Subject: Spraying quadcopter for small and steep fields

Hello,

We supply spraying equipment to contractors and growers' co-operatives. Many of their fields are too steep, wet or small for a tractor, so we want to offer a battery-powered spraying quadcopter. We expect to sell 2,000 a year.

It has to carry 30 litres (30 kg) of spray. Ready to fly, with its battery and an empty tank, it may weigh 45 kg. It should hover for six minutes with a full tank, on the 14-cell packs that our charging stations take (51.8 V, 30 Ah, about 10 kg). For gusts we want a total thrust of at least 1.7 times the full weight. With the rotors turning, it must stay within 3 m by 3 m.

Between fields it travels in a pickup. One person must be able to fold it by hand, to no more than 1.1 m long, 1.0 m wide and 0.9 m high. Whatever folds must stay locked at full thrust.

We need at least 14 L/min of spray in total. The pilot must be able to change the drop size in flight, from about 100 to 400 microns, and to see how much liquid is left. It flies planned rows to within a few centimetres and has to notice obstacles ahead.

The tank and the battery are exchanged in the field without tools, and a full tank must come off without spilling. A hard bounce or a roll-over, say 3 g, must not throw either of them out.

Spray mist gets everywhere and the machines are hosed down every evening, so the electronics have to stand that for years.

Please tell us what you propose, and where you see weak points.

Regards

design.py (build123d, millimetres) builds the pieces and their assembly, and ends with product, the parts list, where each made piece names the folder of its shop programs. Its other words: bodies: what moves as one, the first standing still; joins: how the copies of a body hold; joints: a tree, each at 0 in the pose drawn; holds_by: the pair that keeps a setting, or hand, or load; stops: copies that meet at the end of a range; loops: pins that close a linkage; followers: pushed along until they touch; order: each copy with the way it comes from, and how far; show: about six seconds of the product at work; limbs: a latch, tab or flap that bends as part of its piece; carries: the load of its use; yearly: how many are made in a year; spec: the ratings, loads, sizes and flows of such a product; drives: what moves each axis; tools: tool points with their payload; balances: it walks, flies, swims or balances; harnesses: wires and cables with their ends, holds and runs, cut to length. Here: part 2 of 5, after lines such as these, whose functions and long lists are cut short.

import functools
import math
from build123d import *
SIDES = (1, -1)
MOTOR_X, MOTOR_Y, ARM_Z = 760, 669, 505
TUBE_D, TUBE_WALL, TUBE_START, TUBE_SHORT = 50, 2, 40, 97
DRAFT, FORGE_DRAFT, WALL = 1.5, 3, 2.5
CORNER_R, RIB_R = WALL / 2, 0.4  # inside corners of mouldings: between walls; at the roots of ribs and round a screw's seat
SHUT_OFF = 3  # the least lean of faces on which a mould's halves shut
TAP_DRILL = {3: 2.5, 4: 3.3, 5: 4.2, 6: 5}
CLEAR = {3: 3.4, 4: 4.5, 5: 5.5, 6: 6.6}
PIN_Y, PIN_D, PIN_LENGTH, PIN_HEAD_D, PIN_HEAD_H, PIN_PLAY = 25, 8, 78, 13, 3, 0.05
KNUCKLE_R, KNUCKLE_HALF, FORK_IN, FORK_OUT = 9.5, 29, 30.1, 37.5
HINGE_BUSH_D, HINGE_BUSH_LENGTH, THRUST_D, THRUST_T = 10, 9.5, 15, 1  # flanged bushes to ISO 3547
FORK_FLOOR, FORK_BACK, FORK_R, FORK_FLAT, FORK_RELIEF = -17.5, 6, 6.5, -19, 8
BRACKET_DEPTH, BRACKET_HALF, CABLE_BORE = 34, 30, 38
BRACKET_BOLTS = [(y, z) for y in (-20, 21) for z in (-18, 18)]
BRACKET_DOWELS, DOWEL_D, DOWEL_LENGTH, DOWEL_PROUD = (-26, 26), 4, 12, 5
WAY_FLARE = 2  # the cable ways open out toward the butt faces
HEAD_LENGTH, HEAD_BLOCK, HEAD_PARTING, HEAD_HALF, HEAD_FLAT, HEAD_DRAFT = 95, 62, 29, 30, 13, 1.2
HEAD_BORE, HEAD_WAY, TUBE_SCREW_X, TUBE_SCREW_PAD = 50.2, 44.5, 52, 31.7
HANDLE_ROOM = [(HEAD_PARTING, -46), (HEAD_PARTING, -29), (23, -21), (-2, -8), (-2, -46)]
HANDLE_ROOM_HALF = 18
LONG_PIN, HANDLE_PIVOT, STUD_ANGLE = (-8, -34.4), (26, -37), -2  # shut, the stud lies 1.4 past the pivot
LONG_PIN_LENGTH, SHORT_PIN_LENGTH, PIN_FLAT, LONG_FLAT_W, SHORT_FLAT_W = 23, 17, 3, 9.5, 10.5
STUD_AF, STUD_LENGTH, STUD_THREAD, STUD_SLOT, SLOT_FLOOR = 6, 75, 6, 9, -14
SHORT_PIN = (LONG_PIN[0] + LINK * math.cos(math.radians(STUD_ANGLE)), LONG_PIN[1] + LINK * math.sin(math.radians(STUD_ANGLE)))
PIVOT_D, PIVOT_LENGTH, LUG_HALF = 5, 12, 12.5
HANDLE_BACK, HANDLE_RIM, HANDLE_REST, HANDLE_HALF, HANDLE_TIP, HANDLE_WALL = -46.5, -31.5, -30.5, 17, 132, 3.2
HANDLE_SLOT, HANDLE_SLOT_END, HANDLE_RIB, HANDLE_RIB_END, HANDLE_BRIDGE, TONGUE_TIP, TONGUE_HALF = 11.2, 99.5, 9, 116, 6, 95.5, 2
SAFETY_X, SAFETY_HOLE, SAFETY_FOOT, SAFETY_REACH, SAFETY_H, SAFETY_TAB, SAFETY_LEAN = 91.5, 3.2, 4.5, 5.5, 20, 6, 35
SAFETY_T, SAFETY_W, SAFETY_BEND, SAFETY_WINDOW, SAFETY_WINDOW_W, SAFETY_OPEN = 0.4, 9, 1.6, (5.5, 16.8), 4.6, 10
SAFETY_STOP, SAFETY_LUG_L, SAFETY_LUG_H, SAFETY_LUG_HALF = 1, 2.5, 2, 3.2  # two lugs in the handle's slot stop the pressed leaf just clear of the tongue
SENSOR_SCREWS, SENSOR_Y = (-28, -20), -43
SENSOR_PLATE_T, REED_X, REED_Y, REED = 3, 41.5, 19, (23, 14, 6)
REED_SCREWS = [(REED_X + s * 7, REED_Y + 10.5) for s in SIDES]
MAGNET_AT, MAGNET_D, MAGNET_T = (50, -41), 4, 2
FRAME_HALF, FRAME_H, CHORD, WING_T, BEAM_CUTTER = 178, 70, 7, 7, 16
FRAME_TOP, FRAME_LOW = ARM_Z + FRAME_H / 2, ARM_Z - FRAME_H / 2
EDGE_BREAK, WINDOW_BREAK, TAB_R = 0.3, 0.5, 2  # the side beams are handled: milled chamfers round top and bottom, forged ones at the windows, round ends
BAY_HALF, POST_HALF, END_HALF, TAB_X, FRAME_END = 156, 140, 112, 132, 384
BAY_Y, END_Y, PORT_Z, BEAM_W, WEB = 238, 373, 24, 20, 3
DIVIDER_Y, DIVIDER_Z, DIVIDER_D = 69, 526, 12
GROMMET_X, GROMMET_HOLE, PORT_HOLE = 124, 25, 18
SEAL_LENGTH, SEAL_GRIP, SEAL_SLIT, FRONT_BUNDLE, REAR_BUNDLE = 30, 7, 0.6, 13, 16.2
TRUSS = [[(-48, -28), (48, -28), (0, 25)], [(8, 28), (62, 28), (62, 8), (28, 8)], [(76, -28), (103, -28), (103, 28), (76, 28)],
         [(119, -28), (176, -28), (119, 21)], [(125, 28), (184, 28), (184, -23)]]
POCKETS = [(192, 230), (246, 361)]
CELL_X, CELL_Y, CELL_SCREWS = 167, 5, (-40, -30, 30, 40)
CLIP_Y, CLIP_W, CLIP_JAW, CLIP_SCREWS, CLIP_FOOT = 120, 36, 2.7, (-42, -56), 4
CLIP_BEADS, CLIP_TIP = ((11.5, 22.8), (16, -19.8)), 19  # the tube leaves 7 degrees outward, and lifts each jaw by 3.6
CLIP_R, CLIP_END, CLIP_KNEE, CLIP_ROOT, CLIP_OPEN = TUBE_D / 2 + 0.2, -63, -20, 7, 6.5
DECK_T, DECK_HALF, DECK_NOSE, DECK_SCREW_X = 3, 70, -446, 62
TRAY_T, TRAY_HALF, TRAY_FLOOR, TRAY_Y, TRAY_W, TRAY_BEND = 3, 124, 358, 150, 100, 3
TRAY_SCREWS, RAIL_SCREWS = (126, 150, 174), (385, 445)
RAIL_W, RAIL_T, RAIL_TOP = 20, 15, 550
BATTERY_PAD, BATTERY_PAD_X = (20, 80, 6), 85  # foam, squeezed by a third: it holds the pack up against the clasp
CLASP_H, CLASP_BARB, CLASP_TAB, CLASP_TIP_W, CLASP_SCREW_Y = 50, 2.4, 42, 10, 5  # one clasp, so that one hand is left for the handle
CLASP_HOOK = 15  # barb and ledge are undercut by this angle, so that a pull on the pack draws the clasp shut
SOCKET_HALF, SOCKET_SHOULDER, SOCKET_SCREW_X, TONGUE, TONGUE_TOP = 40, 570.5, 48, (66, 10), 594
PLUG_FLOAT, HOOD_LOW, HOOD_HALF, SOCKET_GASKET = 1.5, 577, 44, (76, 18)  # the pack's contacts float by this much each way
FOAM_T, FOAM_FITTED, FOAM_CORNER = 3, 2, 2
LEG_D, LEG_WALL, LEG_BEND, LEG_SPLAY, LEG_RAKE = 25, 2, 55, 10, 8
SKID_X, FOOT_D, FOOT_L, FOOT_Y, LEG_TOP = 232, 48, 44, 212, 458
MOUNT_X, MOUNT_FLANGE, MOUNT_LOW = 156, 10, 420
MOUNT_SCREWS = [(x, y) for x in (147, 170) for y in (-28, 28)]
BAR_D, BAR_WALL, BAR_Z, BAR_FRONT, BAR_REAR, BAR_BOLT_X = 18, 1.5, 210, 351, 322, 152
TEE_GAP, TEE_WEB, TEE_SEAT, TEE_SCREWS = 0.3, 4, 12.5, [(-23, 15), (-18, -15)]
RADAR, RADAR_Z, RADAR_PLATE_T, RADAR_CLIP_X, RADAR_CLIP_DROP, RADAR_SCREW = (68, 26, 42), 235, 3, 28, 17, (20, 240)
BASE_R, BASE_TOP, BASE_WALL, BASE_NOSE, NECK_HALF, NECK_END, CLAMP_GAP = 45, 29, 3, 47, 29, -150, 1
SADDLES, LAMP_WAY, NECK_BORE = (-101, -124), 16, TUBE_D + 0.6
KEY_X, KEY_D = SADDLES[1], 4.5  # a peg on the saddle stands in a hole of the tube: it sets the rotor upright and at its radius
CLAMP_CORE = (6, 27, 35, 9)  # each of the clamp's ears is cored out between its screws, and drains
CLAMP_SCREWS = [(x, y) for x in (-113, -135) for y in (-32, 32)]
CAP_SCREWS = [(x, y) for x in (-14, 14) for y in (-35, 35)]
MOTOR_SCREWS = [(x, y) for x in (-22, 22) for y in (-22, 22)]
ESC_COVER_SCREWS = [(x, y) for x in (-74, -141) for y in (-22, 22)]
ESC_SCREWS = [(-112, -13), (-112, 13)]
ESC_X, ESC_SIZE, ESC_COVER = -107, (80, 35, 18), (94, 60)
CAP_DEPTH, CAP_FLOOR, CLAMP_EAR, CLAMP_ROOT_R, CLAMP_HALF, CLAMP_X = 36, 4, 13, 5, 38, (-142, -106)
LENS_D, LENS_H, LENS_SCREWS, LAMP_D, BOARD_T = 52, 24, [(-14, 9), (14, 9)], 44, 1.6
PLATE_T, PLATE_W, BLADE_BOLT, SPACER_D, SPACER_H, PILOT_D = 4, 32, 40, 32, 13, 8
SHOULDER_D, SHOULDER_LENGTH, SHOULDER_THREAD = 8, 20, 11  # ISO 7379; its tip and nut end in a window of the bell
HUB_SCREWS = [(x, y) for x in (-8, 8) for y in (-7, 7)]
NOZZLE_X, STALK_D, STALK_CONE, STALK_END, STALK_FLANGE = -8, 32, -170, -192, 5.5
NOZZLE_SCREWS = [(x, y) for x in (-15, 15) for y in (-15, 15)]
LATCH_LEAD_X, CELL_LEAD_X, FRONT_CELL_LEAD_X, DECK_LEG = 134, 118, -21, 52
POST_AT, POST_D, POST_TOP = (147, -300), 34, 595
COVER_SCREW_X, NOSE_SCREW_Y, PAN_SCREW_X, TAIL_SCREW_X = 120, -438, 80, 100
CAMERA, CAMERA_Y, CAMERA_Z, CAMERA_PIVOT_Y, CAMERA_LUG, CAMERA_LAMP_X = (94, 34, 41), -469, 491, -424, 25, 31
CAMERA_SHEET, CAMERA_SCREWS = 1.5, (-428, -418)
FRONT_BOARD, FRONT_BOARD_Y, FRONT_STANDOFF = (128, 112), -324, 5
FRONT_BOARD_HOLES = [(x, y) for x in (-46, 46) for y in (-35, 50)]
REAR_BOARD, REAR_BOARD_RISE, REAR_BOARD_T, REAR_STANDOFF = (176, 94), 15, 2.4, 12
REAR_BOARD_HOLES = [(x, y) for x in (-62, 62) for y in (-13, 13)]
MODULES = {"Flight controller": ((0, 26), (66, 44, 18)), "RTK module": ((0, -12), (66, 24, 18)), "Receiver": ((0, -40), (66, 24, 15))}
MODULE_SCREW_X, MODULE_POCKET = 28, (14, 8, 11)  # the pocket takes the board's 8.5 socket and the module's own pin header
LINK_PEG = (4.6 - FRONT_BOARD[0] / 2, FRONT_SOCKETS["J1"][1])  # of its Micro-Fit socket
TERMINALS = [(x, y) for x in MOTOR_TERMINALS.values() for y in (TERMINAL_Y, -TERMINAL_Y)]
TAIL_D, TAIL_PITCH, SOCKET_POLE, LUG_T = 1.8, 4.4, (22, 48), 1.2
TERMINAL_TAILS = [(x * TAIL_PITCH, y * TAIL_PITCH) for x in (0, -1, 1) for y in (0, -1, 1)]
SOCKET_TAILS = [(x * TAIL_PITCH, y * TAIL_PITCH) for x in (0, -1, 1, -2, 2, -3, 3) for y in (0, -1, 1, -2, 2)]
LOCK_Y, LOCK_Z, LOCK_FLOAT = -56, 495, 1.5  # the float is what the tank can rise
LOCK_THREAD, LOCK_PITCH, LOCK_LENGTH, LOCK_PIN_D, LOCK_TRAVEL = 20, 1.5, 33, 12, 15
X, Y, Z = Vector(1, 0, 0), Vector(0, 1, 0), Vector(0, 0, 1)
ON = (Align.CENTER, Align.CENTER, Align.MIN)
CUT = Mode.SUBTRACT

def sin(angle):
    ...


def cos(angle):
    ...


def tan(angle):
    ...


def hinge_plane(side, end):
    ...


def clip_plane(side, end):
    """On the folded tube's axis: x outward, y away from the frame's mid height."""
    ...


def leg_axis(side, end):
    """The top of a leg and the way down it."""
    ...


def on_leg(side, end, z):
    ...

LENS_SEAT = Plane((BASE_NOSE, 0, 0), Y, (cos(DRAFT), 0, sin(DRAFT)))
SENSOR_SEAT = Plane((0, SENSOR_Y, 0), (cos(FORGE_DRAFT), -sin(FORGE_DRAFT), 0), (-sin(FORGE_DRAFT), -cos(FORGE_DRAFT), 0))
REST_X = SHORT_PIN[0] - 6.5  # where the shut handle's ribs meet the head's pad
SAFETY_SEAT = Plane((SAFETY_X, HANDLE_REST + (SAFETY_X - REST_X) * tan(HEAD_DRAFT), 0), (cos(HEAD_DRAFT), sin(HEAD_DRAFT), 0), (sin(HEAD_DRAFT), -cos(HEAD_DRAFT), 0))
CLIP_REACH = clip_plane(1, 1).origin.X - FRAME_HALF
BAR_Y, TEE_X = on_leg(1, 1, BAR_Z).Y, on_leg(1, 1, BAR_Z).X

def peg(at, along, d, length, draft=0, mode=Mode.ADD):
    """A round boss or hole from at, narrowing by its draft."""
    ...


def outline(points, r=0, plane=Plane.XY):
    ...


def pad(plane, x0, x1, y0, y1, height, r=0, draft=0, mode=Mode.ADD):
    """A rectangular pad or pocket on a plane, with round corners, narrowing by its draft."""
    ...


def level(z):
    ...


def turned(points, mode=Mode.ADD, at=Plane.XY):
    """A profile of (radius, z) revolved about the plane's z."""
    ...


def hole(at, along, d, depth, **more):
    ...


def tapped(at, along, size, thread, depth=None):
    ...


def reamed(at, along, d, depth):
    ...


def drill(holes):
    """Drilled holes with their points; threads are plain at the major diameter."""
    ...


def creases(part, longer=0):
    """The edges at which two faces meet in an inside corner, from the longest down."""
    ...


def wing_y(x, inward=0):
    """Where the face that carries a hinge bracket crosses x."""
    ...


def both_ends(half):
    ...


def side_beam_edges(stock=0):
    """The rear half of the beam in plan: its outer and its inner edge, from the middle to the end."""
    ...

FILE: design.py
def side_beam_hollows():
    """Truss windows and pockets, as the die sinks them from inside."""
    with BuildPart() as hollows:
        for end in SIDES:
            for y0, y1 in POCKETS:
                high = FRAME_H / 2 - CHORD + 3
                pad(Plane((END_HALF - 4, 0, ARM_Z), Y, X), end * y0, end * y1, -high, high, 66, 5.5, FORGE_DRAFT)
        floor = FRAME_HALF - WING_T
        extrude(outline(both_ends([(floor, wing_y(floor, WING_T)), (100, wing_y(100, WING_T))]), plane=level(FRAME_LOW)), FRAME_H, mode=Mode.INTERSECT)
        for window in TRUSS + [[(-y, z) for y, z in w] for w in TRUSS[1:]]:
            extrude(outline(window, 5, Plane((BAY_HALF - 1, 0, ARM_Z), Y, X)), FRAME_HALF - BAY_HALF + 1, taper=FORGE_DRAFT)
    return hollows.part


def side_beam_holes(side):
    holes = [hole((side * FRAME_HALF, DIVIDER_Y, DIVIDER_Z), X * -side, CLEAR[5], 26), tapped((side * POST_AT[0], POST_AT[1], FRAME_TOP), -Z, 5, 9)]
    holes += [tapped((side * CELL_X, CELL_Y + y, FRAME_TOP), -Z, 4, 10, 12.5) for y in CELL_SCREWS]
    holes += [tapped((side * CELL_X, y, FRAME_LOW), Z, 4, 10, 12.5) for y in TRAY_SCREWS]
    holes += [hole((side * FRAME_HALF, LOCK_Y, LOCK_Z), X * -side, LOCK_THREAD - LOCK_PITCH, 34, tap=LOCK_THREAD, tap_depth=25, pitch=LOCK_PITCH)]
    for end in SIDES:
        hinge, clip = hinge_plane(side, end), clip_plane(side, end)
        holes += [hole(hinge.from_local_coords((-BRACKET_DEPTH, 0, 0)), -hinge.x_dir, CABLE_BORE, 20)]
        holes += [hole(hinge.from_local_coords((-BRACKET_DEPTH, y, z)), -hinge.x_dir, CLEAR[6], 10) for y, z in BRACKET_BOLTS]
        holes += [reamed(hinge.from_local_coords((-BRACKET_DEPTH, y, 0)), -hinge.x_dir, DOWEL_D + 0.05, WING_T + 3) for y in BRACKET_DOWELS]
        holes += [hole((side * x, end * y, ARM_Z + z), X * -side, CLEAR[6], 43) for x, y in ((FRAME_HALF, BAY_Y), (TAB_X, END_Y)) for z in (-PORT_Z, PORT_Z)]
        holes += [tapped((side * x, end * BAY_Y + y, FRAME_LOW), Z, 4, 11, 13.5) for x, y in MOUNT_SCREWS]
        holes += [tapped(clip.from_local_coords((-CLIP_REACH, y, 0)), X * -side, 4, 10) for y in CLIP_SCREWS]
        holes += [tapped((side * COVER_SCREW_X, end * END_Y, FRAME_TOP), -Z, 4, 9.5, 12)]
    return holes


@functools.cache
def side_beam_forging(stock=0):
    outer, inner = side_beam_edges(stock)
    with BuildPart() as beam:
        extrude(outline(both_ends(outer + inner[::-1]), plane=level(ARM_Z)), FRAME_H / 2 + 4 * stock, both=True)
        fillet([e for e in beam.edges().filter_by(Axis.Z) if math.dist((e.center().X, abs(e.center().Y)), outer[2]) < 1], TAB_R)
        if not stock:
            fillet([e for e in beam.edges().filter_by(Axis.Z) if min(math.dist((e.center().X, abs(e.center().Y)), c) for c in (outer[1], inner[2])) < 1], BEAM_CUTTER / 2)
        else:
            high = FRAME_H / 2 + stock
            pad(Plane((FRAME_HALF + 1, 0, ARM_Z), Y, -X), -500, 500, -high, high, 80, draft=-DRAFT, mode=Mode.INTERSECT)
        add(side_beam_hollows(), mode=CUT)
        chamfer([edge for window in beam.faces().sort_by(Axis.X)[-1].inner_wires() for edge in window.edges()], WINDOW_BREAK)
    return beam.part


def make_right_beam():
    with BuildPart() as beam:
        add(side_beam_forging())
        drill(side_beam_holes(1))
    return beam.part


def make_left_beam():
    with BuildPart() as beam:
        mirror(side_beam_forging(), Plane.YZ)
        drill(side_beam_holes(-1))
    return beam.part


def cross_beam_section():
    """An I section with a screw port under each flange."""
    with BuildSketch() as section:
        Rectangle(WEB, FRAME_H - 1)
        with Locations((0, FRAME_H / 2 - 2), (0, 2 - FRAME_H / 2)):
            RectangleRounded(BEAM_W, 4, 1)
        with Locations((0, PORT_Z + 2), (0, -PORT_Z - 2)):
            RectangleRounded(13, 16, 4)
        with Locations((0, PORT_Z), (0, -PORT_Z)):
            Circle(TAP_DRILL[6] / 2, mode=CUT)
    return section.sketch


def cross_beam_holes(half, top, web):
    holes = [tapped((s * half, 0, z), X * -s, 6, 20) for s in SIDES for z in (-PORT_Z, PORT_Z)]
    holes += [tapped((s * x, 0, FRAME_H / 2), -Z, 4, 11.2, 13.4) for s in SIDES for x in top]
    holes += [tapped((s * PAN_SCREW_X, 0, -FRAME_H / 2), Z, 4, 11.2, 13.4) for s in SIDES]
    return holes + [hole((x, -WEB / 2, z), Y, d, WEB + 1 + 0.3 * d) for x, z, d in web]


BAY_WEB = [(s * GROMMET_X, 0, GROMMET_HOLE) for s in SIDES]
CROSS_BEAMS = {"end": (END_HALF, cross_beam_holes(END_HALF, [DECK_SCREW_X], [(x, 0, 28) for x in (-84, -42, 0, 42, 84)])),
               "tank": (POST_HALF, cross_beam_holes(POST_HALF, [DECK_SCREW_X, *CELL_SCREWS[2:]], BAY_WEB)),
               "battery": (POST_HALF, cross_beam_holes(POST_HALF, [SOCKET_SCREW_X, TAIL_SCREW_X], BAY_WEB + [(x, z, CLEAR[3]) for x, z in REAR_BOARD_HOLES]))}


def cross_beam(half, holes):
    with BuildPart() as beam:
        extrude(Plane.YZ * cross_beam_section(), half, both=True)
        drill(holes)
    return beam.part


def make_end_beam():
    return cross_beam(*CROSS_BEAMS["end"])


def make_tank_beam():
    return cross_beam(*CROSS_BEAMS["tank"])


def make_battery_beam():
    return cross_beam(*CROSS_BEAMS["battery"])


DIVIDER_HOLES = [tapped((s * BAY_HALF, 0, 0), X * -s, 5, 15) for s in SIDES]


def make_divider():
    with BuildPart() as rod:
        peg((-BAY_HALF, 0, 0), X, DIVIDER_D, 2 * BAY_HALF)
        drill(DIVIDER_HOLES)
    return rod.part


CLIP_HOLES = [hole((-CLIP_REACH, y, 0), X, CLEAR[4], CLIP_FOOT + 3) for y in CLIP_SCREWS]


def make_arm_clip(moulded=False):
    """A springy C that takes a folded arm; its jaws reach past the tube's middle, and it takes some 40 N to pull the tube out."""
    r, jaw, back = CLIP_R, CLIP_R + CLIP_JAW, -CLIP_REACH
    foot, (outer, inner) = back + CLIP_FOOT, CLIP_BEADS
    with BuildPart() as clip:
        extrude(outline([(CLIP_TIP, jaw), (-15, jaw), (back, CLIP_KNEE), (back, CLIP_END), (foot, CLIP_END), (foot, -jaw), (CLIP_TIP, -jaw)], 1.2), CLIP_W / 2, taper=0.6)
        peg((0, 0, 0), Z, 2 * r, CLIP_W, -0.6, CUT)
        mouth = [(0, outer[1]), outer, (CLIP_TIP + 1, r + 1.3), (CLIP_TIP + 1, -r - 1.3), inner, (0, inner[1])]
        corner, window = [(-r, 0), (-r, -r), (0, -r), (0, 0)], [(foot, -r), (-jaw, -r), (-jaw, 2.6), (foot, CLIP_KNEE + 0.6)]
        for edge, radius in ((mouth, 0), (corner, 2), (window, 1)):  # the web between the last two stops the tube, and the jaws spring from its ends
            extrude(outline(edge, radius), CLIP_W, taper=-0.6, mode=CUT)
        for x, y in ((-13, 24.8), (14.8, -24.7)):  # the outer corner and the larger bead are cored out
            peg((x, y, 0), Z, 2.8, CLIP_W, -0.6, CUT)
        mirror(about=Plane.XY)
        if not moulded:
            drill(CLIP_HOLES)
    return clip.part


DECK_OUTLINE = [(-DECK_HALF, -229), (-DECK_HALF, -386), (-22, -402), (-22, DECK_NOSE), (22, DECK_NOSE), (22, -402), (DECK_HALF, -386), (DECK_HALF, -229),
                (DECK_LEG, -229), (DECK_LEG, -262), (-DECK_LEG, -262), (-DECK_LEG, -229)]
DECK_HOLES = [(s * DECK_SCREW_X, -y, CLEAR[4]) for s in SIDES for y in (BAY_Y, END_Y)] + [(0, FRONT_BOARD_Y + 10, 60)]
DECK_TAPS = [tapped((x, y, DECK_T), -Z, 3, DECK_T + 1) for x, y in
             [*[(x, FRONT_BOARD_Y + y) for x, y in FRONT_BOARD_HOLES], *[(0, y) for y in (NOSE_SCREW_Y, *CAMERA_SCREWS)]]]
SHEET_CORNER = 4


def make_deck():
    with BuildPart() as deck:
        extrude(outline(DECK_OUTLINE, SHEET_CORNER), DECK_T)
        for x, y, d in DECK_HOLES:
            peg((x, y, 0), Z, d, DECK_T, mode=CUT)
        drill(DECK_TAPS)
    return deck.part


def bent_strip(points, thickness, radius, plane):
    """The section of a bent sheet, from the corners of its middle line."""
    with BuildSketch(plane) as section:
        with BuildLine():
            FilletPolyline(*points, radius=radius + thickness / 2)
        trace(line_width=thickness)
    return section.sketch


TRAY_EDGE, TRAY_DRAIN = FRAME_HALF - 2, 8


def make_battery_tray():
    x, top, low = TRAY_HALF + TRAY_T / 2, FRAME_LOW - TRAY_T / 2, TRAY_FLOOR - TRAY_T / 2
    with BuildPart() as tray:
        extrude(bent_strip([(-TRAY_EDGE, top), (-x, top), (-x, low), (x, low), (x, top), (TRAY_EDGE, top)], TRAY_T, TRAY_BEND, Plane.XZ), TRAY_W / 2, both=True)
        for side in SIDES:
            peg((side * TRAY_HALF / 2, 0, TRAY_FLOOR), -Z, TRAY_DRAIN, TRAY_T, mode=CUT)  # drains
            for y in TRAY_SCREWS:
                peg((side * CELL_X, y - TRAY_Y, FRAME_LOW), -Z, CLEAR[4] + 0.5, TRAY_T, mode=CUT)
            for z in RAIL_SCREWS:
                peg((side * TRAY_HALF, 0, z), X * side, CLEAR[4], TRAY_T, mode=CUT)
    return tray.part


RAIL_LOW, CLASP_SCREW_X = TRAY_FLOOR + 8, 3
RAIL_HOLES = [*[tapped((RAIL_T / 2, 0, z), -X, 4, RAIL_T + 2) for z in RAIL_SCREWS], *[tapped((CLASP_SCREW_X, s * CLASP_SCREW_Y, RAIL_TOP), -Z, 3, 10) for s in SIDES]]


def make_battery_rail():
    with BuildPart() as rail:
        pad(level(RAIL_LOW), -RAIL_T / 2, RAIL_T / 2, -RAIL_W / 2, RAIL_W / 2, RAIL_TOP - RAIL_LOW)
        drill(RAIL_HOLES)
    return rail.part


CLASP_FOOT = 4
CLASP_HOLES = [hole((CLASP_SCREW_X, s * CLASP_SCREW_Y, CLASP_FOOT), -Z, CLEAR[3], CLASP_FOOT + 2.5) for s in SIDES]


def make_battery_clasp(moulded=False):
    face, top = -RAIL_T / 2, CLASP_H + CLASP_TAB
    tip = face - 0.5 - CLASP_BARB
    with BuildPart() as clasp:
        finger = [(face, 0), (RAIL_T / 2, 0), (RAIL_T / 2, CLASP_FOOT), (face + 5.2, CLASP_FOOT), (face + 4, CLASP_FOOT + 1.5), (face + 3.5, CLASP_H + 1),
                  (tip + 5.5, CLASP_H + 4), (face + 3.5, CLASP_H + 10), (face + 9, top - 1), (face + 6.5, top), (face, CLASP_H + 11),
                  (tip, CLASP_H + 2), (tip, CLASP_H - (face - tip) * tan(CLASP_HOOK)), (face, CLASP_H)]
        extrude(outline(finger, plane=Plane.XZ), RAIL_W / 2, both=True, taper=0.6)
        for side in SIDES:  # the tab stands clear above the pack, and its point finds the pack's groove
            extrude(outline([(side * CLASP_TIP_W / 2, top), (side * RAIL_W / 2, top - 14), (side * RAIL_W / 2, top)], plane=Plane.YZ), RAIL_T, both=True, mode=CUT)
        if not moulded:
            drill(CLASP_HOLES)
    return clasp.part


def make_battery_pad():
    with BuildPart() as foam:
        with BuildSketch():
            RectangleRounded(*BATTERY_PAD[:2], FOAM_CORNER)
        extrude(amount=BATTERY_PAD[2])
    return foam.part


def make_socket_gasket():
    with BuildPart() as gasket:
        with BuildSketch():
            RectangleRounded(*SOCKET_GASKET, FOAM_CORNER)
            RectangleRounded(*TONGUE, FOAM_CORNER, mode=CUT)
        extrude(amount=FOAM_T)
    return gasket.part


CAMERA_EAR_W, CAMERA_EAR_LOW, CAMERA_BEND = 20, CAMERA_Z - 10, 1.5


def make_camera_bracket():
    x, top = (CAMERA_LUG + CAMERA_SHEET) / 2, FRAME_TOP - CAMERA_SHEET / 2
    with BuildPart() as bracket:
        extrude(bent_strip([(-x, CAMERA_EAR_LOW), (-x, top), (x, top), (x, CAMERA_EAR_LOW)], CAMERA_SHEET, CAMERA_BEND, Plane.XZ), CAMERA_EAR_W / 2, both=True)
        fillet(bracket.edges().filter_by(Axis.X).group_by(Axis.Z)[0], SHEET_CORNER)
        peg((-20, 0, CAMERA_Z), X, 4.2, 40, mode=CUT)
        for y in CAMERA_SCREWS:
            peg((0, y - CAMERA_PIVOT_Y, FRAME_TOP), -Z, CLEAR[3], CAMERA_SHEET, mode=CUT)
    return bracket.part


# ---- Landing gear
def leg_corners():
    return [on_leg(1, -1, LEG_TOP), on_leg(1, -1, FOOT_D / 2), on_leg(1, 1, FOOT_D / 2), on_leg(1, 1, LEG_TOP)]


MOUNT_INNER, MOUNT_LEAN = 135, 13  # the mount's sloping inner face, which the leg screws bear on
LEG_SCREW_Z = (430, 439, 448)


def leg_screws(side, end):
    """Seat and outward direction of the three screws that pin a leg in its mount."""
    out = Vector(-side * cos(MOUNT_LEAN), 0, -sin(MOUNT_LEAN))
    face = Vector(side * MOUNT_INNER, 0, FRAME_LOW - MOUNT_FLANGE)
    return [(p + out * (face - p).dot(out), out) for p in (on_leg(side, end, z) for z in LEG_SCREW_Z)]


LEG_HOLES = [hole(at - out * 4, -out, 4.2, 10) for end in SIDES for at, out in leg_screws(1, end)]


def make_leg():
    with BuildPart() as leg:
        with BuildLine() as path:
            FilletPolyline(*leg_corners(), radius=LEG_BEND)
        with BuildSketch(Plane(leg_corners()[0], z_dir=leg_axis(1, -1)[1])):
            Circle(LEG_D / 2)
            Circle(LEG_D / 2 - LEG_WALL, mode=CUT)
        sweep(path=path.wire())
        drill(LEG_HOLES)
    return leg.part


def leg_mount_holes(end):
    mouth, down = on_leg(1, end, MOUNT_LOW - 4), leg_axis(1, end)[1]
    holes = [hole(mouth, -down, LEG_D + 0.2, (mouth - leg_axis(1, end)[0]).length + 0.3 * LEG_D)]
    holes += [hole((x, end * BAY_Y + y, FRAME_LOW), -Z, CLEAR[4], MOUNT_FLANGE + 2) for x, y in MOUNT_SCREWS]
    return holes + [tapped(at, -out, 4, 10) for at, out in leg_screws(1, end)]


def leg_mount(end, stock=0):
    under, y = FRAME_LOW - MOUNT_FLANGE, end * BAY_Y
    with BuildPart() as mount:
        pad(level(under), MOUNT_X - 23, MOUNT_X + 24, y - 35, y + 35, MOUNT_FLANGE + stock, 7, FORGE_DRAFT)
        inner = MOUNT_INNER + (under - MOUNT_LOW) * tan(MOUNT_LEAN)
        loft([outline([(MOUNT_INNER, y - end * 21), (179.5, y - end * 21), (179.5, y + end * 23), (MOUNT_INNER, y + end * 23)], 10, level(under)),
              outline([(inner, y - end * 11), (178.5, y - end * 11), (178.5, y + end * 22), (inner, y + end * 22)], 10, level(MOUNT_LOW))], ruled=True)
        if not stock:
            drill(leg_mount_holes(end))
    return mount.part


def make_leg_mount_a():
    return leg_mount(-1)


def make_leg_mount_b():
    return leg_mount(1)


def make_foot():
    with BuildPart() as foot:
        Cylinder(FOOT_D / 2, FOOT_L)
        fillet(foot.edges().filter_by(GeomType.CIRCLE), 8)
        Cylinder(LEG_D / 2 - 0.5, FOOT_L, mode=CUT)
    return foot.part


BAR_HOLES = [hole((s * BAR_BOLT_X, 0, BAR_D / 2), -Z, 4.2, BAR_D + 3) for s in SIDES]


def crossbar(length):
    with BuildPart() as bar:
        peg((-length / 2, 0, 0), X, BAR_D, length)
        peg((-length / 2, 0, 0), X, BAR_D - 2 * BAR_WALL, length, mode=CUT)
        drill(BAR_HOLES)
    return bar.part


def make_front_crossbar():
    return crossbar(BAR_FRONT)


def make_rear_crossbar():
    return crossbar(BAR_REAR)


TEE_LEAN = math.degrees(math.asin(sin(LEG_SPLAY) * cos(LEG_RAKE)))
TEE_UP, TEE_HALF, TEE_REACH, TEE_WALL = Vector(-sin(TEE_LEAN), cos(TEE_LEAN), 0), 27, 58, 3


def tee_body():
    with BuildPart() as body:
        peg(TEE_UP * -TEE_HALF, TEE_UP, LEG_D + 2 * TEE_WALL, 2 * TEE_HALF)
        peg((0, 0, 0), -X, BAR_D + 2 * TEE_WALL, TEE_REACH)
        extrude(outline([(-12, 27), (-24, 23), (-42, 6), (-42, -6), (-19, -23), (-5, -27)], 2), TEE_WEB, taper=DRAFT)  # gussets
        peg((BAR_BOLT_X - TEE_X, 0, 6), Z, 10, TEE_SEAT - 6, DRAFT)
        split(bisect_by=level(TEE_GAP))
        for way, reach in ((TEE_UP, TEE_HALF), (-TEE_UP, TEE_HALF), (-X, TEE_REACH)):  # drafted ends
            split(bisect_by=Plane(way * (reach - 0.5), z_dir=way + Z * tan(SHUT_OFF)), keep=Keep.BOTTOM)
    return body.part


def make_tee_half_a():
    with BuildPart() as tee:
        add(tee_body())
        peg(TEE_UP * -40, TEE_UP, LEG_D, 80, mode=CUT)
        peg((0, 0, 0), -X, BAR_D, TEE_REACH, mode=CUT)
        peg((BAR_BOLT_X - TEE_X, 0, 0), Z, CLEAR[4] + 0.4, 14, 1, CUT)
        for x, y in TEE_SCREWS:
            peg((x, y, 0), Z, CLEAR[3] + 0.1, TEE_WEB + 1, 1, CUT)
    return tee.part


def make_tee_half_b():
    with BuildPart() as tee:
        mirror(make_tee_half_a(), Plane.XY)
    return tee.part


RADAR_PLATE = [(s * x, z) for s in SIDES for x, z in [(20, 208), (20, 186), (35, 186), (35, 255), (26, 255), (26, 262), (30, 266), (25, 275), (17, 270)][::s]]
RADAR_PLATE_HOLES = [(s * x, z, CLEAR[4]) for s in SIDES for x, z in (RADAR_SCREW, (RADAR_CLIP_X, BAR_Z - RADAR_CLIP_DROP))]
PLATE_CORNER = 1.5


def make_radar_plate():
    with BuildPart() as plate:
        extrude(outline(RADAR_PLATE, PLATE_CORNER), RADAR_PLATE_T)
        for x, y, d in RADAR_PLATE_HOLES:
            peg((x, y, 0), Z, d, RADAR_PLATE_T, mode=CUT)
    return plate.part


# ---- Arm hinge and latch
def station(x):
    return Plane.YZ.offset(x)


BRACKET_HOLES = [reamed((0, PIN_Y, FORK_OUT), -Z, PIN_D, 2 * FORK_OUT + 5), reamed((*LONG_PIN, 14), -Z, PIN_D, 32),
                 *[tapped((-BRACKET_DEPTH, y, z), X, 6, 20 if y > FORK_BACK else 14.5) for y, z in BRACKET_BOLTS],
                 *[reamed((-BRACKET_DEPTH, y, 0), X, DOWEL_D - 0.02, DOWEL_LENGTH - DOWEL_PROUD + 3) for y in BRACKET_DOWELS],
                 *[tapped(SENSOR_SEAT.from_local_coords((x, 0)), -SENSOR_SEAT.z_dir, 3, 7, 8.8) for x in SENSOR_SCREWS]]


def fork_pocket(stock):
    with BuildPart() as pocket:
        pad(station(12), FORK_BACK + stock, 48, stock - FORK_IN, FORK_IN - stock, FORK_FLOOR - 12 + stock, FORK_R, FORGE_DRAFT)
    return pocket.part


def make_hinge_bracket(stock=0):
    with BuildPart() as bracket:
        depth = -BRACKET_DEPTH - stock
        pad(station(0), -BRACKET_HALF, BRACKET_HALF, -BRACKET_HALF, BRACKET_HALF, depth, 9, FORGE_DRAFT)
        pad(station(0), PIN_Y - 10, PIN_Y + 10, -FORK_OUT - 1, FORK_OUT + 1, depth, 0, FORGE_DRAFT)  # root of the fork
        pad(station(0), SENSOR_Y, 0, -12, 12, depth, 3, FORGE_DRAFT)  # boss for the long pin
        with BuildPart():  # the fork's eyes
            peg((-0.5, PIN_Y, -40), Z, 20, 80)
            pad(station(0), 0, 50, -FORK_OUT - 1, FORK_OUT + 1, 12, 0, FORGE_DRAFT, Mode.INTERSECT)
        if stock:
            pad(station(0), -BRACKET_HALF, PIN_Y, -BRACKET_HALF, BRACKET_HALF, stock, 9)
            add(fork_pocket(stock), mode=CUT)
        peg((2, 0, 0), -X, HEAD_WAY, BRACKET_DEPTH + 4, 4.5, CUT)  # way for the cables
        peg((1, 0, 0), -X, HEAD_WAY + 2 * WAY_FLARE, 3 * WAY_FLARE, 30, CUT)
        if not stock:
            pad(station(FORK_FLOOR), FORK_BACK, 60, -FORK_IN, FORK_IN, 30, FORK_R, mode=CUT)
            pad(station(FORK_FLOOR), FORK_BACK, FORK_BACK + FORK_RELIEF, -FORK_OUT, FORK_OUT, 30, mode=CUT)  # the pocket's corners run out clean behind the cheeks
            pad(station(SLOT_FLOOR), -50, 0, -STUD_SLOT / 2, STUD_SLOT / 2, 20, mode=CUT)
            for side in SIDES:
                pad(station(FORK_FLAT), 0, 50, side * FORK_OUT, side * 45, 40, mode=CUT)
            drill(BRACKET_HOLES)
    return bracket.part


SENSOR_PLATE = [(-32, -6), (-2, -6), (-2, 5), (16, REED_Y), (55, REED_Y), (55, 35), (30, 35), (24, 29), (4, 29), (-26, 6), (-32, 6)]
SENSOR_PLATE_HOLES = [(x, 0, CLEAR[3]) for x in SENSOR_SCREWS]
SENSOR_PLATE_TAPS = [tapped((x, y, SENSOR_PLATE_T), -Z, 3, SENSOR_PLATE_T + 1) for x, y in REED_SCREWS]


def make_sensor_plate():
    with BuildPart() as plate:
        extrude(outline(SENSOR_PLATE, PLATE_CORNER), SENSOR_PLATE_T)
        for x, y, d in SENSOR_PLATE_HOLES:
            peg((x, y, 0), Z, d, SENSOR_PLATE_T, mode=CUT)
        drill(SENSOR_PLATE_TAPS)
    return plate.part


def arm_seal_boot(bundle):
    """Plugs the side beam's cable hole and grips the arm's cables. It is slit, and goes round them once they are through."""
    r, neck, cone = CABLE_BORE / 2, bundle / 2, SEAL_LENGTH - SEAL_GRIP
    with BuildPart() as boot:
        turned([(r - 2, 0.5), (r - 0.3, 0.5), (r + 0.5, 2), (r + 0.6, WING_T), (r + 2, WING_T), (r + 2, WING_T + 2), (r - 0.5, WING_T + 2), (neck + 2.2, cone + 1),
                (neck + 2, SEAL_LENGTH), (neck, SEAL_LENGTH), (neck + 0.1, cone), (r - 2.2, WING_T)])
        pad(Plane.XY, 0, r + 3, -SEAL_SLIT / 2, SEAL_SLIT / 2, SEAL_LENGTH, mode=CUT)  # the hole squeezes it shut
    return boot.part


def make_front_arm_seal():
    return arm_seal_boot(FRONT_BUNDLE)


def make_rear_arm_seal():
    return arm_seal_boot(REAR_BUNDLE)


def tube_screws():
    """Seat and outward direction of the two screws that key the tube in the head."""
    return [(Vector(TUBE_SCREW_X, 0, s * (TUBE_SCREW_PAD - (TUBE_SCREW_X - HEAD_PARTING) * tan(DRAFT))), Vector(sin(DRAFT), 0, s * cos(DRAFT))) for s in SIDES]


HEAD_HOLES = [reamed((0, PIN_Y, KNUCKLE_HALF), -Z, HINGE_BUSH_D, 2 * KNUCKLE_HALF + 5), reamed((*HANDLE_PIVOT, 14), -Z, PIVOT_D - 0.02, 31),
              *[tapped(at, -out, 5, 8.5) for at, out in tube_screws()], tapped(SAFETY_SEAT.origin, -SAFETY_SEAT.z_dir, 3, 6.5)]
BUTT_EDGE = PIN_Y - KNUCKLE_R - 2  # the butt face is milled up to here
WAY_THROAT = WAY_FLARE / tan(30)
THROAT_D = HEAD_WAY - 2 * (TUBE_START + 1 - WAY_THROAT) * tan(FORGE_DRAFT)


def handle_room():
    """The corner of the head that is left open for the handle of the folded arm."""
    with BuildPart() as room:
        extrude(outline(HANDLE_ROOM), 25, both=True)
        pad(station(-3), -60, 0, -HANDLE_ROOM_HALF - 1, HANDLE_ROOM_HALF + 1, 35, 0, DRAFT, Mode.INTERSECT)
    return room.part


def make_arm_head(stock=0):
    parting = station(HEAD_PARTING)
    with BuildPart() as head:
        for reach in (-HEAD_PARTING, HEAD_BLOCK - HEAD_PARTING):
            pad(parting, -HEAD_HALF, HEAD_HALF, -HEAD_HALF - 0.5, HEAD_HALF + 0.5, reach, 14, DRAFT)
        pad(parting, -7, 7, -TUBE_SCREW_PAD, TUBE_SCREW_PAD, HEAD_BLOCK - HEAD_PARTING, 0, DRAFT)  # seats of the tube's screws
        if stock:
            pad(station(0), -29, BUTT_EDGE - 1, -29.5, 29.5, -stock, 13.5, FORGE_DRAFT)
        peg((HEAD_PARTING, 0, 0), X, 58, HEAD_LENGTH - HEAD_PARTING + stock, HEAD_DRAFT)
        edge = [(-12, 29.3), (HEAD_PARTING, 30.4), (HEAD_BLOCK, 22)]
        side_view = outline(edge + [(x, -z) for x, z in edge[::-1]], plane=Plane.XZ)
        with BuildPart():  # a rib runs out from the knuckle along the side
            extrude(outline([(0, 12), (0, PIN_Y + KNUCKLE_R), (HEAD_PARTING, PIN_Y + KNUCKLE_R + 1), (HEAD_BLOCK - 4, 25), (HEAD_BLOCK - 4, 12)]), 40, both=True)
            extrude(side_view, 50, both=True, mode=Mode.INTERSECT)
        add(handle_room(), mode=CUT)
        peg((TUBE_START + 1, 0, 0), -X, HEAD_WAY, TUBE_START + 3, FORGE_DRAFT, CUT)
        peg((WAY_THROAT, 0, 0), -X, THROAT_D, WAY_THROAT + 1, -30, CUT)
        with BuildPart():  # knuckle
            peg((0, PIN_Y, -40), Z, 2 * KNUCKLE_R, 80)
            extrude(side_view, 50, both=True, mode=Mode.INTERSECT)
        with BuildPart():  # lugs for the handle
            px, py = HANDLE_PIVOT
            peg((px, py, -20), Z, 11, 40)
            extrude(outline([(px - 0.6, py - 5.45), (HEAD_PARTING, py - 5.7), (44, -32), (52, -27), (HEAD_PARTING, -27), (HEAD_PARTING, -30), (px, py + 5)]), 20, both=True)
            inner, outer = STUD_SLOT / 2, LUG_HALF
            cheek = [(18, inner + 0.4), (HEAD_PARTING, inner), (54, inner + 0.8), (54, outer - 0.8), (HEAD_PARTING, outer), (18, outer - 0.4)]
            extrude([outline([(x, s * z) for x, z in cheek], plane=Plane.XZ).face() for s in SIDES], 60, mode=Mode.INTERSECT)
        rest = -HANDLE_REST + (REST_X - HEAD_PARTING) * tan(HEAD_DRAFT)
        pad(parting, -rest, -24, -9.5, 9.5, HEAD_LENGTH - HEAD_PARTING + stock, 0, HEAD_DRAFT)  # the shut handle rests on this pad
        if stock:
            peg((HEAD_LENGTH + 2, 0, 0), -X, HEAD_BORE - 2 * stock, HEAD_LENGTH + 2 - TUBE_START - stock, DRAFT, CUT)
        else:
            peg((TUBE_START, 0, 0), X, HEAD_BORE, HEAD_LENGTH, mode=CUT)
            peg((HEAD_LENGTH, 0, 0), -X, HEAD_BORE + 1, 1, 45, CUT)
            for side in SIDES:
                pad(station(HEAD_FLAT), -40, 40, side * KNUCKLE_HALF, side * 40, -30, mode=CUT)
            drill(HEAD_HOLES)
    return head.part


PIN_SHANK, PIN_TAP, PIN_CHAMFER, PIN_LEAD = PIN_LENGTH - PIN_HEAD_H, 14, 0.5, 1
HINGE_PIN_HOLES = [tapped((0, 0, -PIN_SHANK), Z, 5, PIN_TAP)]

def make_hinge_pin():
    r, rim = (PIN_D - PIN_PLAY) / 2, PIN_HEAD_D / 2
    with BuildPart() as pin:
        turned([(0, -PIN_SHANK), (r - PIN_CHAMFER, -PIN_SHANK), (r, PIN_LEAD - PIN_SHANK), (r, 0), (rim, 0), (rim, PIN_HEAD_H - PIN_CHAMFER), (rim - PIN_CHAMFER, PIN_HEAD_H), (0, PIN_HEAD_H)])
        drill(HINGE_PIN_HOLES)
    return pin.part


LONG_PIN_HOLES = [tapped((PIN_FLAT, 0, 0), -X, 4, 9)]
SHORT_PIN_HOLES = [hole((PIN_FLAT, 0, 0), -X, 4.2, 9)]


def latch_pin(length, flats, wide, holes):
    with BuildPart() as pin:
        Cylinder((PIN_D - PIN_PLAY) / 2, length)
        chamfer(pin.edges().filter_by(GeomType.CIRCLE), PIN_CHAMFER)
        for side in flats:
            pad(station(side * PIN_FLAT), -5, 5, -wide / 2, wide / 2, side * 2, mode=CUT)
        drill(holes)
    return pin.part


def make_long_pin():
    return latch_pin(LONG_PIN_LENGTH, (1,), LONG_FLAT_W, LONG_PIN_HOLES)


def make_short_pin():
    return latch_pin(SHORT_PIN_LENGTH, SIDES, SHORT_FLAT_W, SHORT_PIN_HOLES)


STUD_NECK, STUD_RELIEF, STUD_TAP = 3, 1.2, 13
STUD_HOLES = [tapped((0, 0, STUD_LENGTH), -Z, 4, STUD_TAP)]


def make_latch_stud():
    with BuildPart() as stud:
        with BuildSketch():
            RegularPolygon(STUD_AF / 2, 6, major_radius=False)
        extrude(amount=STUD_LENGTH)
        middle = (STUD_NECK + STUD_RELIEF) / 2
        turned([(0, 0), (middle, 0), (2, -STUD_RELIEF / 2), (2, 0.5 - STUD_THREAD), (1.5, -STUD_THREAD), (0, -STUD_THREAD)])  # M4, drawn tight against the long pin's flat
        with Locations((0, 0, -STUD_RELIEF / 2)):  # round thread relief
            Torus(middle, STUD_RELIEF / 2, mode=CUT)
        drill(STUD_HOLES)
    return stud.part


STUD_WAY = Vector(cos(STUD_ANGLE), sin(STUD_ANGLE))
HANDLE_HOLES = [reamed((*HANDLE_PIVOT, 18), -Z, PIVOT_D + 0.05, 40), reamed((*SHORT_PIN, 18), -Z, PIN_D, 41), hole((*MAGNET_AT, 18), -Z, MAGNET_D + 0.1, 8),
                hole(Vector(SHORT_PIN) + STUD_WAY * 31.5, -STUD_WAY, 7.5, 11)]  # the stud's screw and its key pass the cross wall


def handle_body(inset=0):
    """The handle's plan, drawn from its rim to its back."""
    edge = [(HANDLE_PIVOT[0] - 8 - inset, HANDLE_HALF - inset), (82, HANDLE_HALF - inset), (114, 8.5 - inset), (HANDLE_TIP + 2 * inset, 7.6 - inset)]
    with BuildPart() as body:
        extrude(outline(edge + [(x, -z) for x, z in edge[::-1]], plane=Plane.XZ.offset(-HANDLE_REST)), HANDLE_REST - HANDLE_BACK - inset, taper=DRAFT)
        chamfer(body.faces().sort_by(Axis.Y)[0].edges(), 1.5 - inset / 3)
    return body.part


def handle_gap():
    """The handle's back is open over the lugs, and slotted for the stud to swing through."""
    with BuildPart() as gap:
        pad(Plane.XZ.offset(-HANDLE_REST), 10, HANDLE_PIVOT[0] + 15, -13.7, 13.7, 20, 0, DRAFT)
        pad(Plane.XZ.offset(-HANDLE_REST), 10, HANDLE_SLOT_END, -HANDLE_SLOT / 2, HANDLE_SLOT / 2, 20, 2.5, DRAFT)
        with BuildPart(mode=CUT):  # the tongue's ramp pushes the safety catch aside as the handle shuts
            ramp = [(TONGUE_TIP, HANDLE_BACK), (TONGUE_TIP + 0.1, HANDLE_BACK + 1), (HANDLE_SLOT_END, HANDLE_BACK + 4.4), (HANDLE_SLOT_END, HANDLE_BACK)]
            extrude(outline(ramp), TONGUE_HALF, both=True)
            pad(Plane.XZ.offset(-HANDLE_BACK), TONGUE_TIP - 1, HANDLE_SLOT_END + 1, -TONGUE_HALF, TONGUE_HALF, -8, 0, DRAFT, Mode.INTERSECT)
        stop = TONGUE_TIP - SAFETY_STOP
        for side in SIDES:
            pad(Plane.XZ.offset(-HANDLE_BACK), stop - SAFETY_LUG_L, stop, side * SAFETY_LUG_HALF, side * HANDLE_RIB, -SAFETY_LUG_H, 0, DRAFT, CUT)
    return gap.part


HANDLE_TIP_RIM = HANDLE_BACK + 6


def handle_side():
    """The handle, seen along its pivot."""
    px, py = HANDLE_PIVOT
    with BuildSketch() as side:
        with Locations(HANDLE_PIVOT):
            Circle(5.5)
        add(outline([(px, HANDLE_RIM), (px, py - 5.5), (px + 18, HANDLE_BACK - 0.2), (HANDLE_TIP + 1, HANDLE_BACK - 0.2), (HANDLE_TIP + 1, HANDLE_TIP_RIM),
                     (HANDLE_SLOT_END + HANDLE_BRIDGE, HANDLE_RIM)]))
    return side.sketch


def make_latch_handle(moulded=False):
    floor = Plane.XZ.offset(-HANDLE_BACK - 1)
    with BuildPart() as handle:
        add(handle_body())
        add(handle_body(HANDLE_WALL), mode=CUT)
        with BuildPart():  # ribs along the slot, tied to the side walls, box the short pin in
            for side in SIDES:
                pad(floor, REST_X, HANDLE_RIB_END, side * (HANDLE_SLOT / 2 - 1), side * HANDLE_RIB, HANDLE_BACK + 1 - HANDLE_RIM, 0, DRAFT)
            for start, half in ((TONGUE_TIP - 1, 6), (HANDLE_SLOT_END - 6.5, HANDLE_HALF)):  # tongue and cross wall
                pad(floor, start, HANDLE_SLOT_END + HANDLE_BRIDGE, -half, half, HANDLE_BACK + 1 - HANDLE_RIM, 0, DRAFT)
            add(handle_body(), mode=Mode.INTERSECT)
        extrude(handle_side(), 20, both=True, mode=Mode.INTERSECT)
        for side in SIDES:  # bosses that carry the short pin and rest on the head
            pad(floor, REST_X - 0.4, SHORT_PIN[0] + 6.9, side * 3, side * (HANDLE_HALF - 1), HANDLE_BACK + 1 - HANDLE_REST, 0, DRAFT)
            pad(Plane.XZ.offset(-HANDLE_REST), SHORT_PIN[0] - 3, SHORT_PIN[0] + 3, side * (HANDLE_RIB + 1), side * (HANDLE_HALF - HANDLE_WALL), 11, 1, 2, CUT)
        add(handle_gap(), mode=CUT)
        if not moulded:
            drill(HANDLE_HOLES)
    return handle.part


def make_safety_catch():
    tip = (SAFETY_REACH - SAFETY_TAB * sin(SAFETY_LEAN), SAFETY_H + SAFETY_TAB * cos(SAFETY_LEAN))
    with BuildPart() as leaf:
        extrude(bent_strip([(-SAFETY_FOOT, SAFETY_T / 2), (SAFETY_REACH, SAFETY_T / 2), (SAFETY_REACH, SAFETY_H), tip], SAFETY_T, SAFETY_BEND, Plane.XZ), SAFETY_W / 2, both=True)
        pad(station(SAFETY_REACH - 1), -SAFETY_WINDOW_W / 2, SAFETY_WINDOW_W / 2, *SAFETY_WINDOW, 2, SAFETY_T, mode=CUT)  # a key reaches the stud's screw through it
        peg((0, 0, 0), Z, SAFETY_HOLE, SAFETY_T, mode=CUT)
    return leaf.part


# ---- Drive
BASE_HOLES = [*[tapped((x, y, 0), Z, 4, 13, 16) for x, y in CLAMP_SCREWS], *[tapped((x, y, 0), Z, 3, 9) for x, y in CAP_SCREWS],
              *[tapped(LENS_SEAT.from_local_coords(p), -LENS_SEAT.z_dir, 3, 8, 10) for p in LENS_SCREWS]]


@functools.cache
def motor_base_body(inset=0):
    with BuildPart() as body:
        with BuildSketch() as plan:
            Circle(BASE_R - inset)
            add(outline([(NECK_END + inset, inset - NECK_HALF), (BASE_NOSE - inset, inset - NECK_HALF), (BASE_NOSE - inset, NECK_HALF - inset), (NECK_END + inset, NECK_HALF - inset)], 5 - inset))
        extrude(amount=BASE_TOP - inset, taper=DRAFT)
    return body.part


def make_motor_base(moulded=False):
    ceiling = BASE_TOP - BASE_WALL
    with BuildPart() as base:
        add(motor_base_body())
        for x, y in CLAMP_SCREWS:
            peg((x, y, 0), Z, 10, 11, 2)
        for spot in CAP_SCREWS:  # small bosses stand out of the wall, just above the seam
            peg(Vector(spot).normalized() * (BASE_R - 2), Z, 9, 8, 3)
        add(motor_base_body(BASE_WALL), mode=CUT)
        for x in SADDLES:
            pad(level(ceiling + 1), x - 2.5, x + 2.5, -27.5, 27.5, -ceiling - 1, 0, DRAFT)
        for x, y in CAP_SCREWS:
            spoke, r = Plane((0, 0, 0), (x, y, 0), Z), math.hypot(x, y)
            pad(spoke, r - 3, BASE_R - 1.8, -3, 3, ceiling + 1, 1, -1)
        for y, z in LENS_SCREWS:
            pad(level(z - 3.5), BASE_NOSE - 6.5, BASE_NOSE - 2, y - 3, y + 3, ceiling + 4.5 - z, 0.8, -1)
        peg((-TUBE_SHORT, 0, 0), -X, TUBE_D, 60, mode=CUT)  # saddle for the 50 mm tube
        peg((KEY_X, 0, ceiling), -Z, KEY_D, ceiling - TUBE_D / 2 + TUBE_WALL, 2)
        peg((BASE_NOSE + 1, 0, 0), -X, LAMP_WAY, 8, mode=CUT)  # lamp wires
        for x0, x1 in ((-93, -66), (-38, -20)):  # windows for the controller's and the motor's leads
            pad(level(ceiling - 1), x0, x1, -14, 14, 5, 4, 3, CUT)
        for spots, size in ((MOTOR_SCREWS, 5), (ESC_COVER_SCREWS + ESC_SCREWS, 3)):
            for x, y in spots:
                peg((x, y, ceiling), Z, CLEAR[size] + 0.2, BASE_WALL + 1, 2, CUT)
        if moulded:
            for x, y in CLAMP_SCREWS:
                peg((x, y, 0), Z, 2.9, 8, 1.5, CUT)
        else:
            drill(BASE_HOLES)
    return base.part


def tube_clamp_body():
    with BuildPart() as body:
        peg((CLAMP_X[0] - 2, 0, 0), X, TUBE_D + 8, 40)
        pad(level(-CLAMP_GAP), CLAMP_X[0] - 2, CLAMP_X[1] + 2, -40, 40, -CLAMP_EAR)
        fillet(ShapeList(creases(body.part)).group_by(Axis.Z)[0], CLAMP_ROOT_R)
        pad(level(-CLAMP_GAP), *CLAMP_X, -CLAMP_HALF, CLAMP_HALF, -32, 5, DRAFT, Mode.INTERSECT)
    return body.part


def make_tube_clamp():
    with BuildPart() as clamp:
        add(tube_clamp_body())
        peg((-TUBE_SHORT, 0, 0), -X, TUBE_D, 60, mode=CUT)
        for x, y in CLAMP_SCREWS:
            peg((x, y, 0), -Z, CLEAR[4] + 0.9, CLAMP_GAP + CLAMP_EAR + 1, 2, CUT)
        (half, inner, outer, deep), middle = CLAMP_CORE, sum(CLAMP_X) / 2
        for side in SIDES:
            with BuildPart(mode=CUT) as core:
                pad(level(-CLAMP_GAP), middle - half, middle + half, side * inner, side * outer, -deep, 2, 4)
                fillet(core.edges().group_by(Axis.Z)[0], 1)
                peg((middle, side * (inner + outer) / 2, -deep), -Z, 3, CLAMP_EAR - deep + 2, 2)
    return clamp.part


@functools.cache
def base_cap_body(inset=0):
    with BuildPart() as body:
        floor = inset * CAP_FLOOR / WALL - CAP_DEPTH
        turned([(0, 0), (BASE_R - inset, 0), (BASE_R - 2 - inset, inset / 3 - 25), (36 - inset / 4, floor), (0, floor)])
        fillet(body.edges().filter_by(GeomType.CIRCLE).sort_by(Axis.Z)[:2], 2 * WALL - inset)
        with BuildPart():  # neck round the tube's end, and the lens's seat
            peg((CLAMP_X[1] - inset, 0, 0), X, NECK_BORE + 2 * (WALL - inset), 170)
            pad(level(0), CLAMP_X[1] + 1 - 2 * inset, BASE_NOSE - inset, -40, 40, -40, 0, DRAFT, Mode.INTERSECT)
        for x, y in CAP_SCREWS:
            with BuildPart(mode=CUT) as well:
                peg((x, y, inset - WALL), -Z, 7 + 1.4 * inset, 40, -1)
                if not inset:
                    fillet(well.edges().sort_by(Axis.Z)[-1], RIB_R)
    return body.part


def make_base_cap():
    with BuildPart() as cap:
        add(base_cap_body())
        add(base_cap_body(WALL), mode=CUT)
        fillet(creases(cap.part), CORNER_R)
        peg((BASE_NOSE + 1, 0, 0), -X, LAMP_WAY, 8, mode=CUT)
        for x, y in CAP_SCREWS:
            peg((x, y, 1), -Z, CLEAR[3], WALL + 2, mode=CUT)
        for x, y, d in [(NOZZLE_X, 0, 24), *[(NOZZLE_X + x, y, CLEAR[3]) for x, y in NOZZLE_SCREWS]]:  # on the front arms they drain
            peg((x, y, -CAP_DEPTH - 1), Z, d, CAP_FLOOR + 1.5, mode=CUT)
    return cap.part


ESC_COVER_HOLES = [tapped((x, y, BASE_TOP), Z, 3, 7) for x, y in ESC_COVER_SCREWS]
ESC_FINS, ESC_FIN_H, ESC_HUMP, ESC_RIB_X = range(-21, 22, 7), 4.5, -128, -86


@functools.cache
def controller_cover_body(inset=0):
    half, wide = ESC_COVER[0] / 2 - inset, ESC_COVER[1] / 2 - inset
    with BuildPart() as body:
        pad(level(BASE_TOP), ESC_X - 1 - half, ESC_X - 1 + half, -wide, wide, ESC_SIZE[2] + WALL - inset, 10 - inset, 3)
        fillet(body.faces().sort_by(Axis.Z)[-1].edges(), 4 - inset)
        with BuildPart() as hump:  # the fins run into a raised inboard end
            pad(level(BASE_TOP), ESC_X - 1 - half, ESC_HUMP - inset, -wide, wide, ESC_SIZE[2] + WALL + ESC_FIN_H + 2 - inset, 10 - inset, 3)
            fillet(hump.faces().sort_by(Axis.Z)[-1].edges(), 3 - inset)
        for side in SIDES:  # a bead down each side
            peg((ESC_RIB_X, side * (ESC_COVER[1] / 2 - 3.5), BASE_TOP), Z, 11 - 2 * inset, ESC_SIZE[2] - inset, 3)
    return body.part


def make_controller_cover(moulded=False):
    roof = BASE_TOP + ESC_SIZE[2]
    with BuildPart() as cover:
        add(controller_cover_body())
        add(controller_cover_body(WALL), mode=CUT)
        for y in ESC_FINS:
            pad(level(roof + 1), ESC_HUMP - 2, ESC_X + 40, y - 1.4, y + 1.4, ESC_FIN_H + WALL - 1, 0, 4)
        for x, y in ESC_COVER_SCREWS:
            with BuildPart():
                pad(level(BASE_TOP), x - 3, x + 3, y - math.copysign(3, y), y + math.copysign(6, y), ESC_SIZE[2] + ESC_FIN_H + WALL, 1, -1)
                add(controller_cover_body(WALL / 2), mode=Mode.INTERSECT)
        if not moulded:
            drill(ESC_COVER_HOLES)
    return cover.part


LENS_WALL = 2


def lens_body(inset=0):
    r = LENS_D / 2 - inset
    with BuildPart() as body:
        peg((0, 0, 0), Z, 2 * r, LENS_H - inset, 3)
        fillet(body.faces().sort_by(Axis.Z)[-1].edges(), 19 - inset)
        for x, y in LENS_SCREWS:
            peg((x, y, BOARD_T + LENS_WALL - inset), Z, 6.2 + 1.4 * inset, LENS_H, -1, CUT)
    return body.part


def make_lens():
    with BuildPart() as lens:
        add(lens_body())
        add(lens_body(LENS_WALL), mode=CUT)
        for x, y in LENS_SCREWS:
            peg((x, y, 1), Z, CLEAR[3], 4, mode=CUT)
    return lens.part


def bare_board(sketch, thickness, holes, tails=()):
    with BuildPart() as board:
        extrude(sketch, thickness)
        for spots, d in ((holes, 3.2), (tails, TAIL_D))[:2 if tails else 1]:
            with Locations(*spots):
                Cylinder(d / 2, thickness, align=ON, mode=CUT)
    return board.part


def make_lamp_board():
    with BuildSketch() as disc:
        Circle(LAMP_D / 2)
    return bare_board(disc.sketch, BOARD_T, LENS_SCREWS)


MODULE_SCREWS = [(s * MODULE_SCREW_X, y) for (x, y), size in MODULES.values() for s in SIDES]


def make_front_board():
    with BuildSketch() as plan:
        RectangleRounded(*FRONT_BOARD, SHEET_CORNER)
    return bare_board(plan.sketch, BOARD_T, [*FRONT_BOARD_HOLES, *MODULE_SCREWS, LINK_PEG])


def make_rear_board():
    with BuildSketch() as plan:
        with Locations((0, REAR_BOARD_RISE)):
            RectangleRounded(*REAR_BOARD, SHEET_CORNER)
    tails = [(x + u, y + v) for poles, pattern in ((TERMINALS, TERMINAL_TAILS), (pair(*SOCKET_POLE), SOCKET_TAILS)) for x, y in poles for u, v in pattern]
    return bare_board(plan.sketch, REAR_BOARD_T, REAR_BOARD_HOLES, tails)


# ---- Propeller
PLATE_HOLES = [hole((x, y, PLATE_T), -Z, 4.2, PLATE_T + 2) for x, y in HUB_SCREWS]
PLATE_PUNCHED = [(-BLADE_BOLT, SHOULDER_D + 0.1), (0, PILOT_D + 0.1), (BLADE_BOLT, SHOULDER_D + 0.1)]
SPACER_HOLES = [hole((x, y, SPACER_H), -Z, 4.2, SPACER_H + 2) for x, y in HUB_SCREWS]
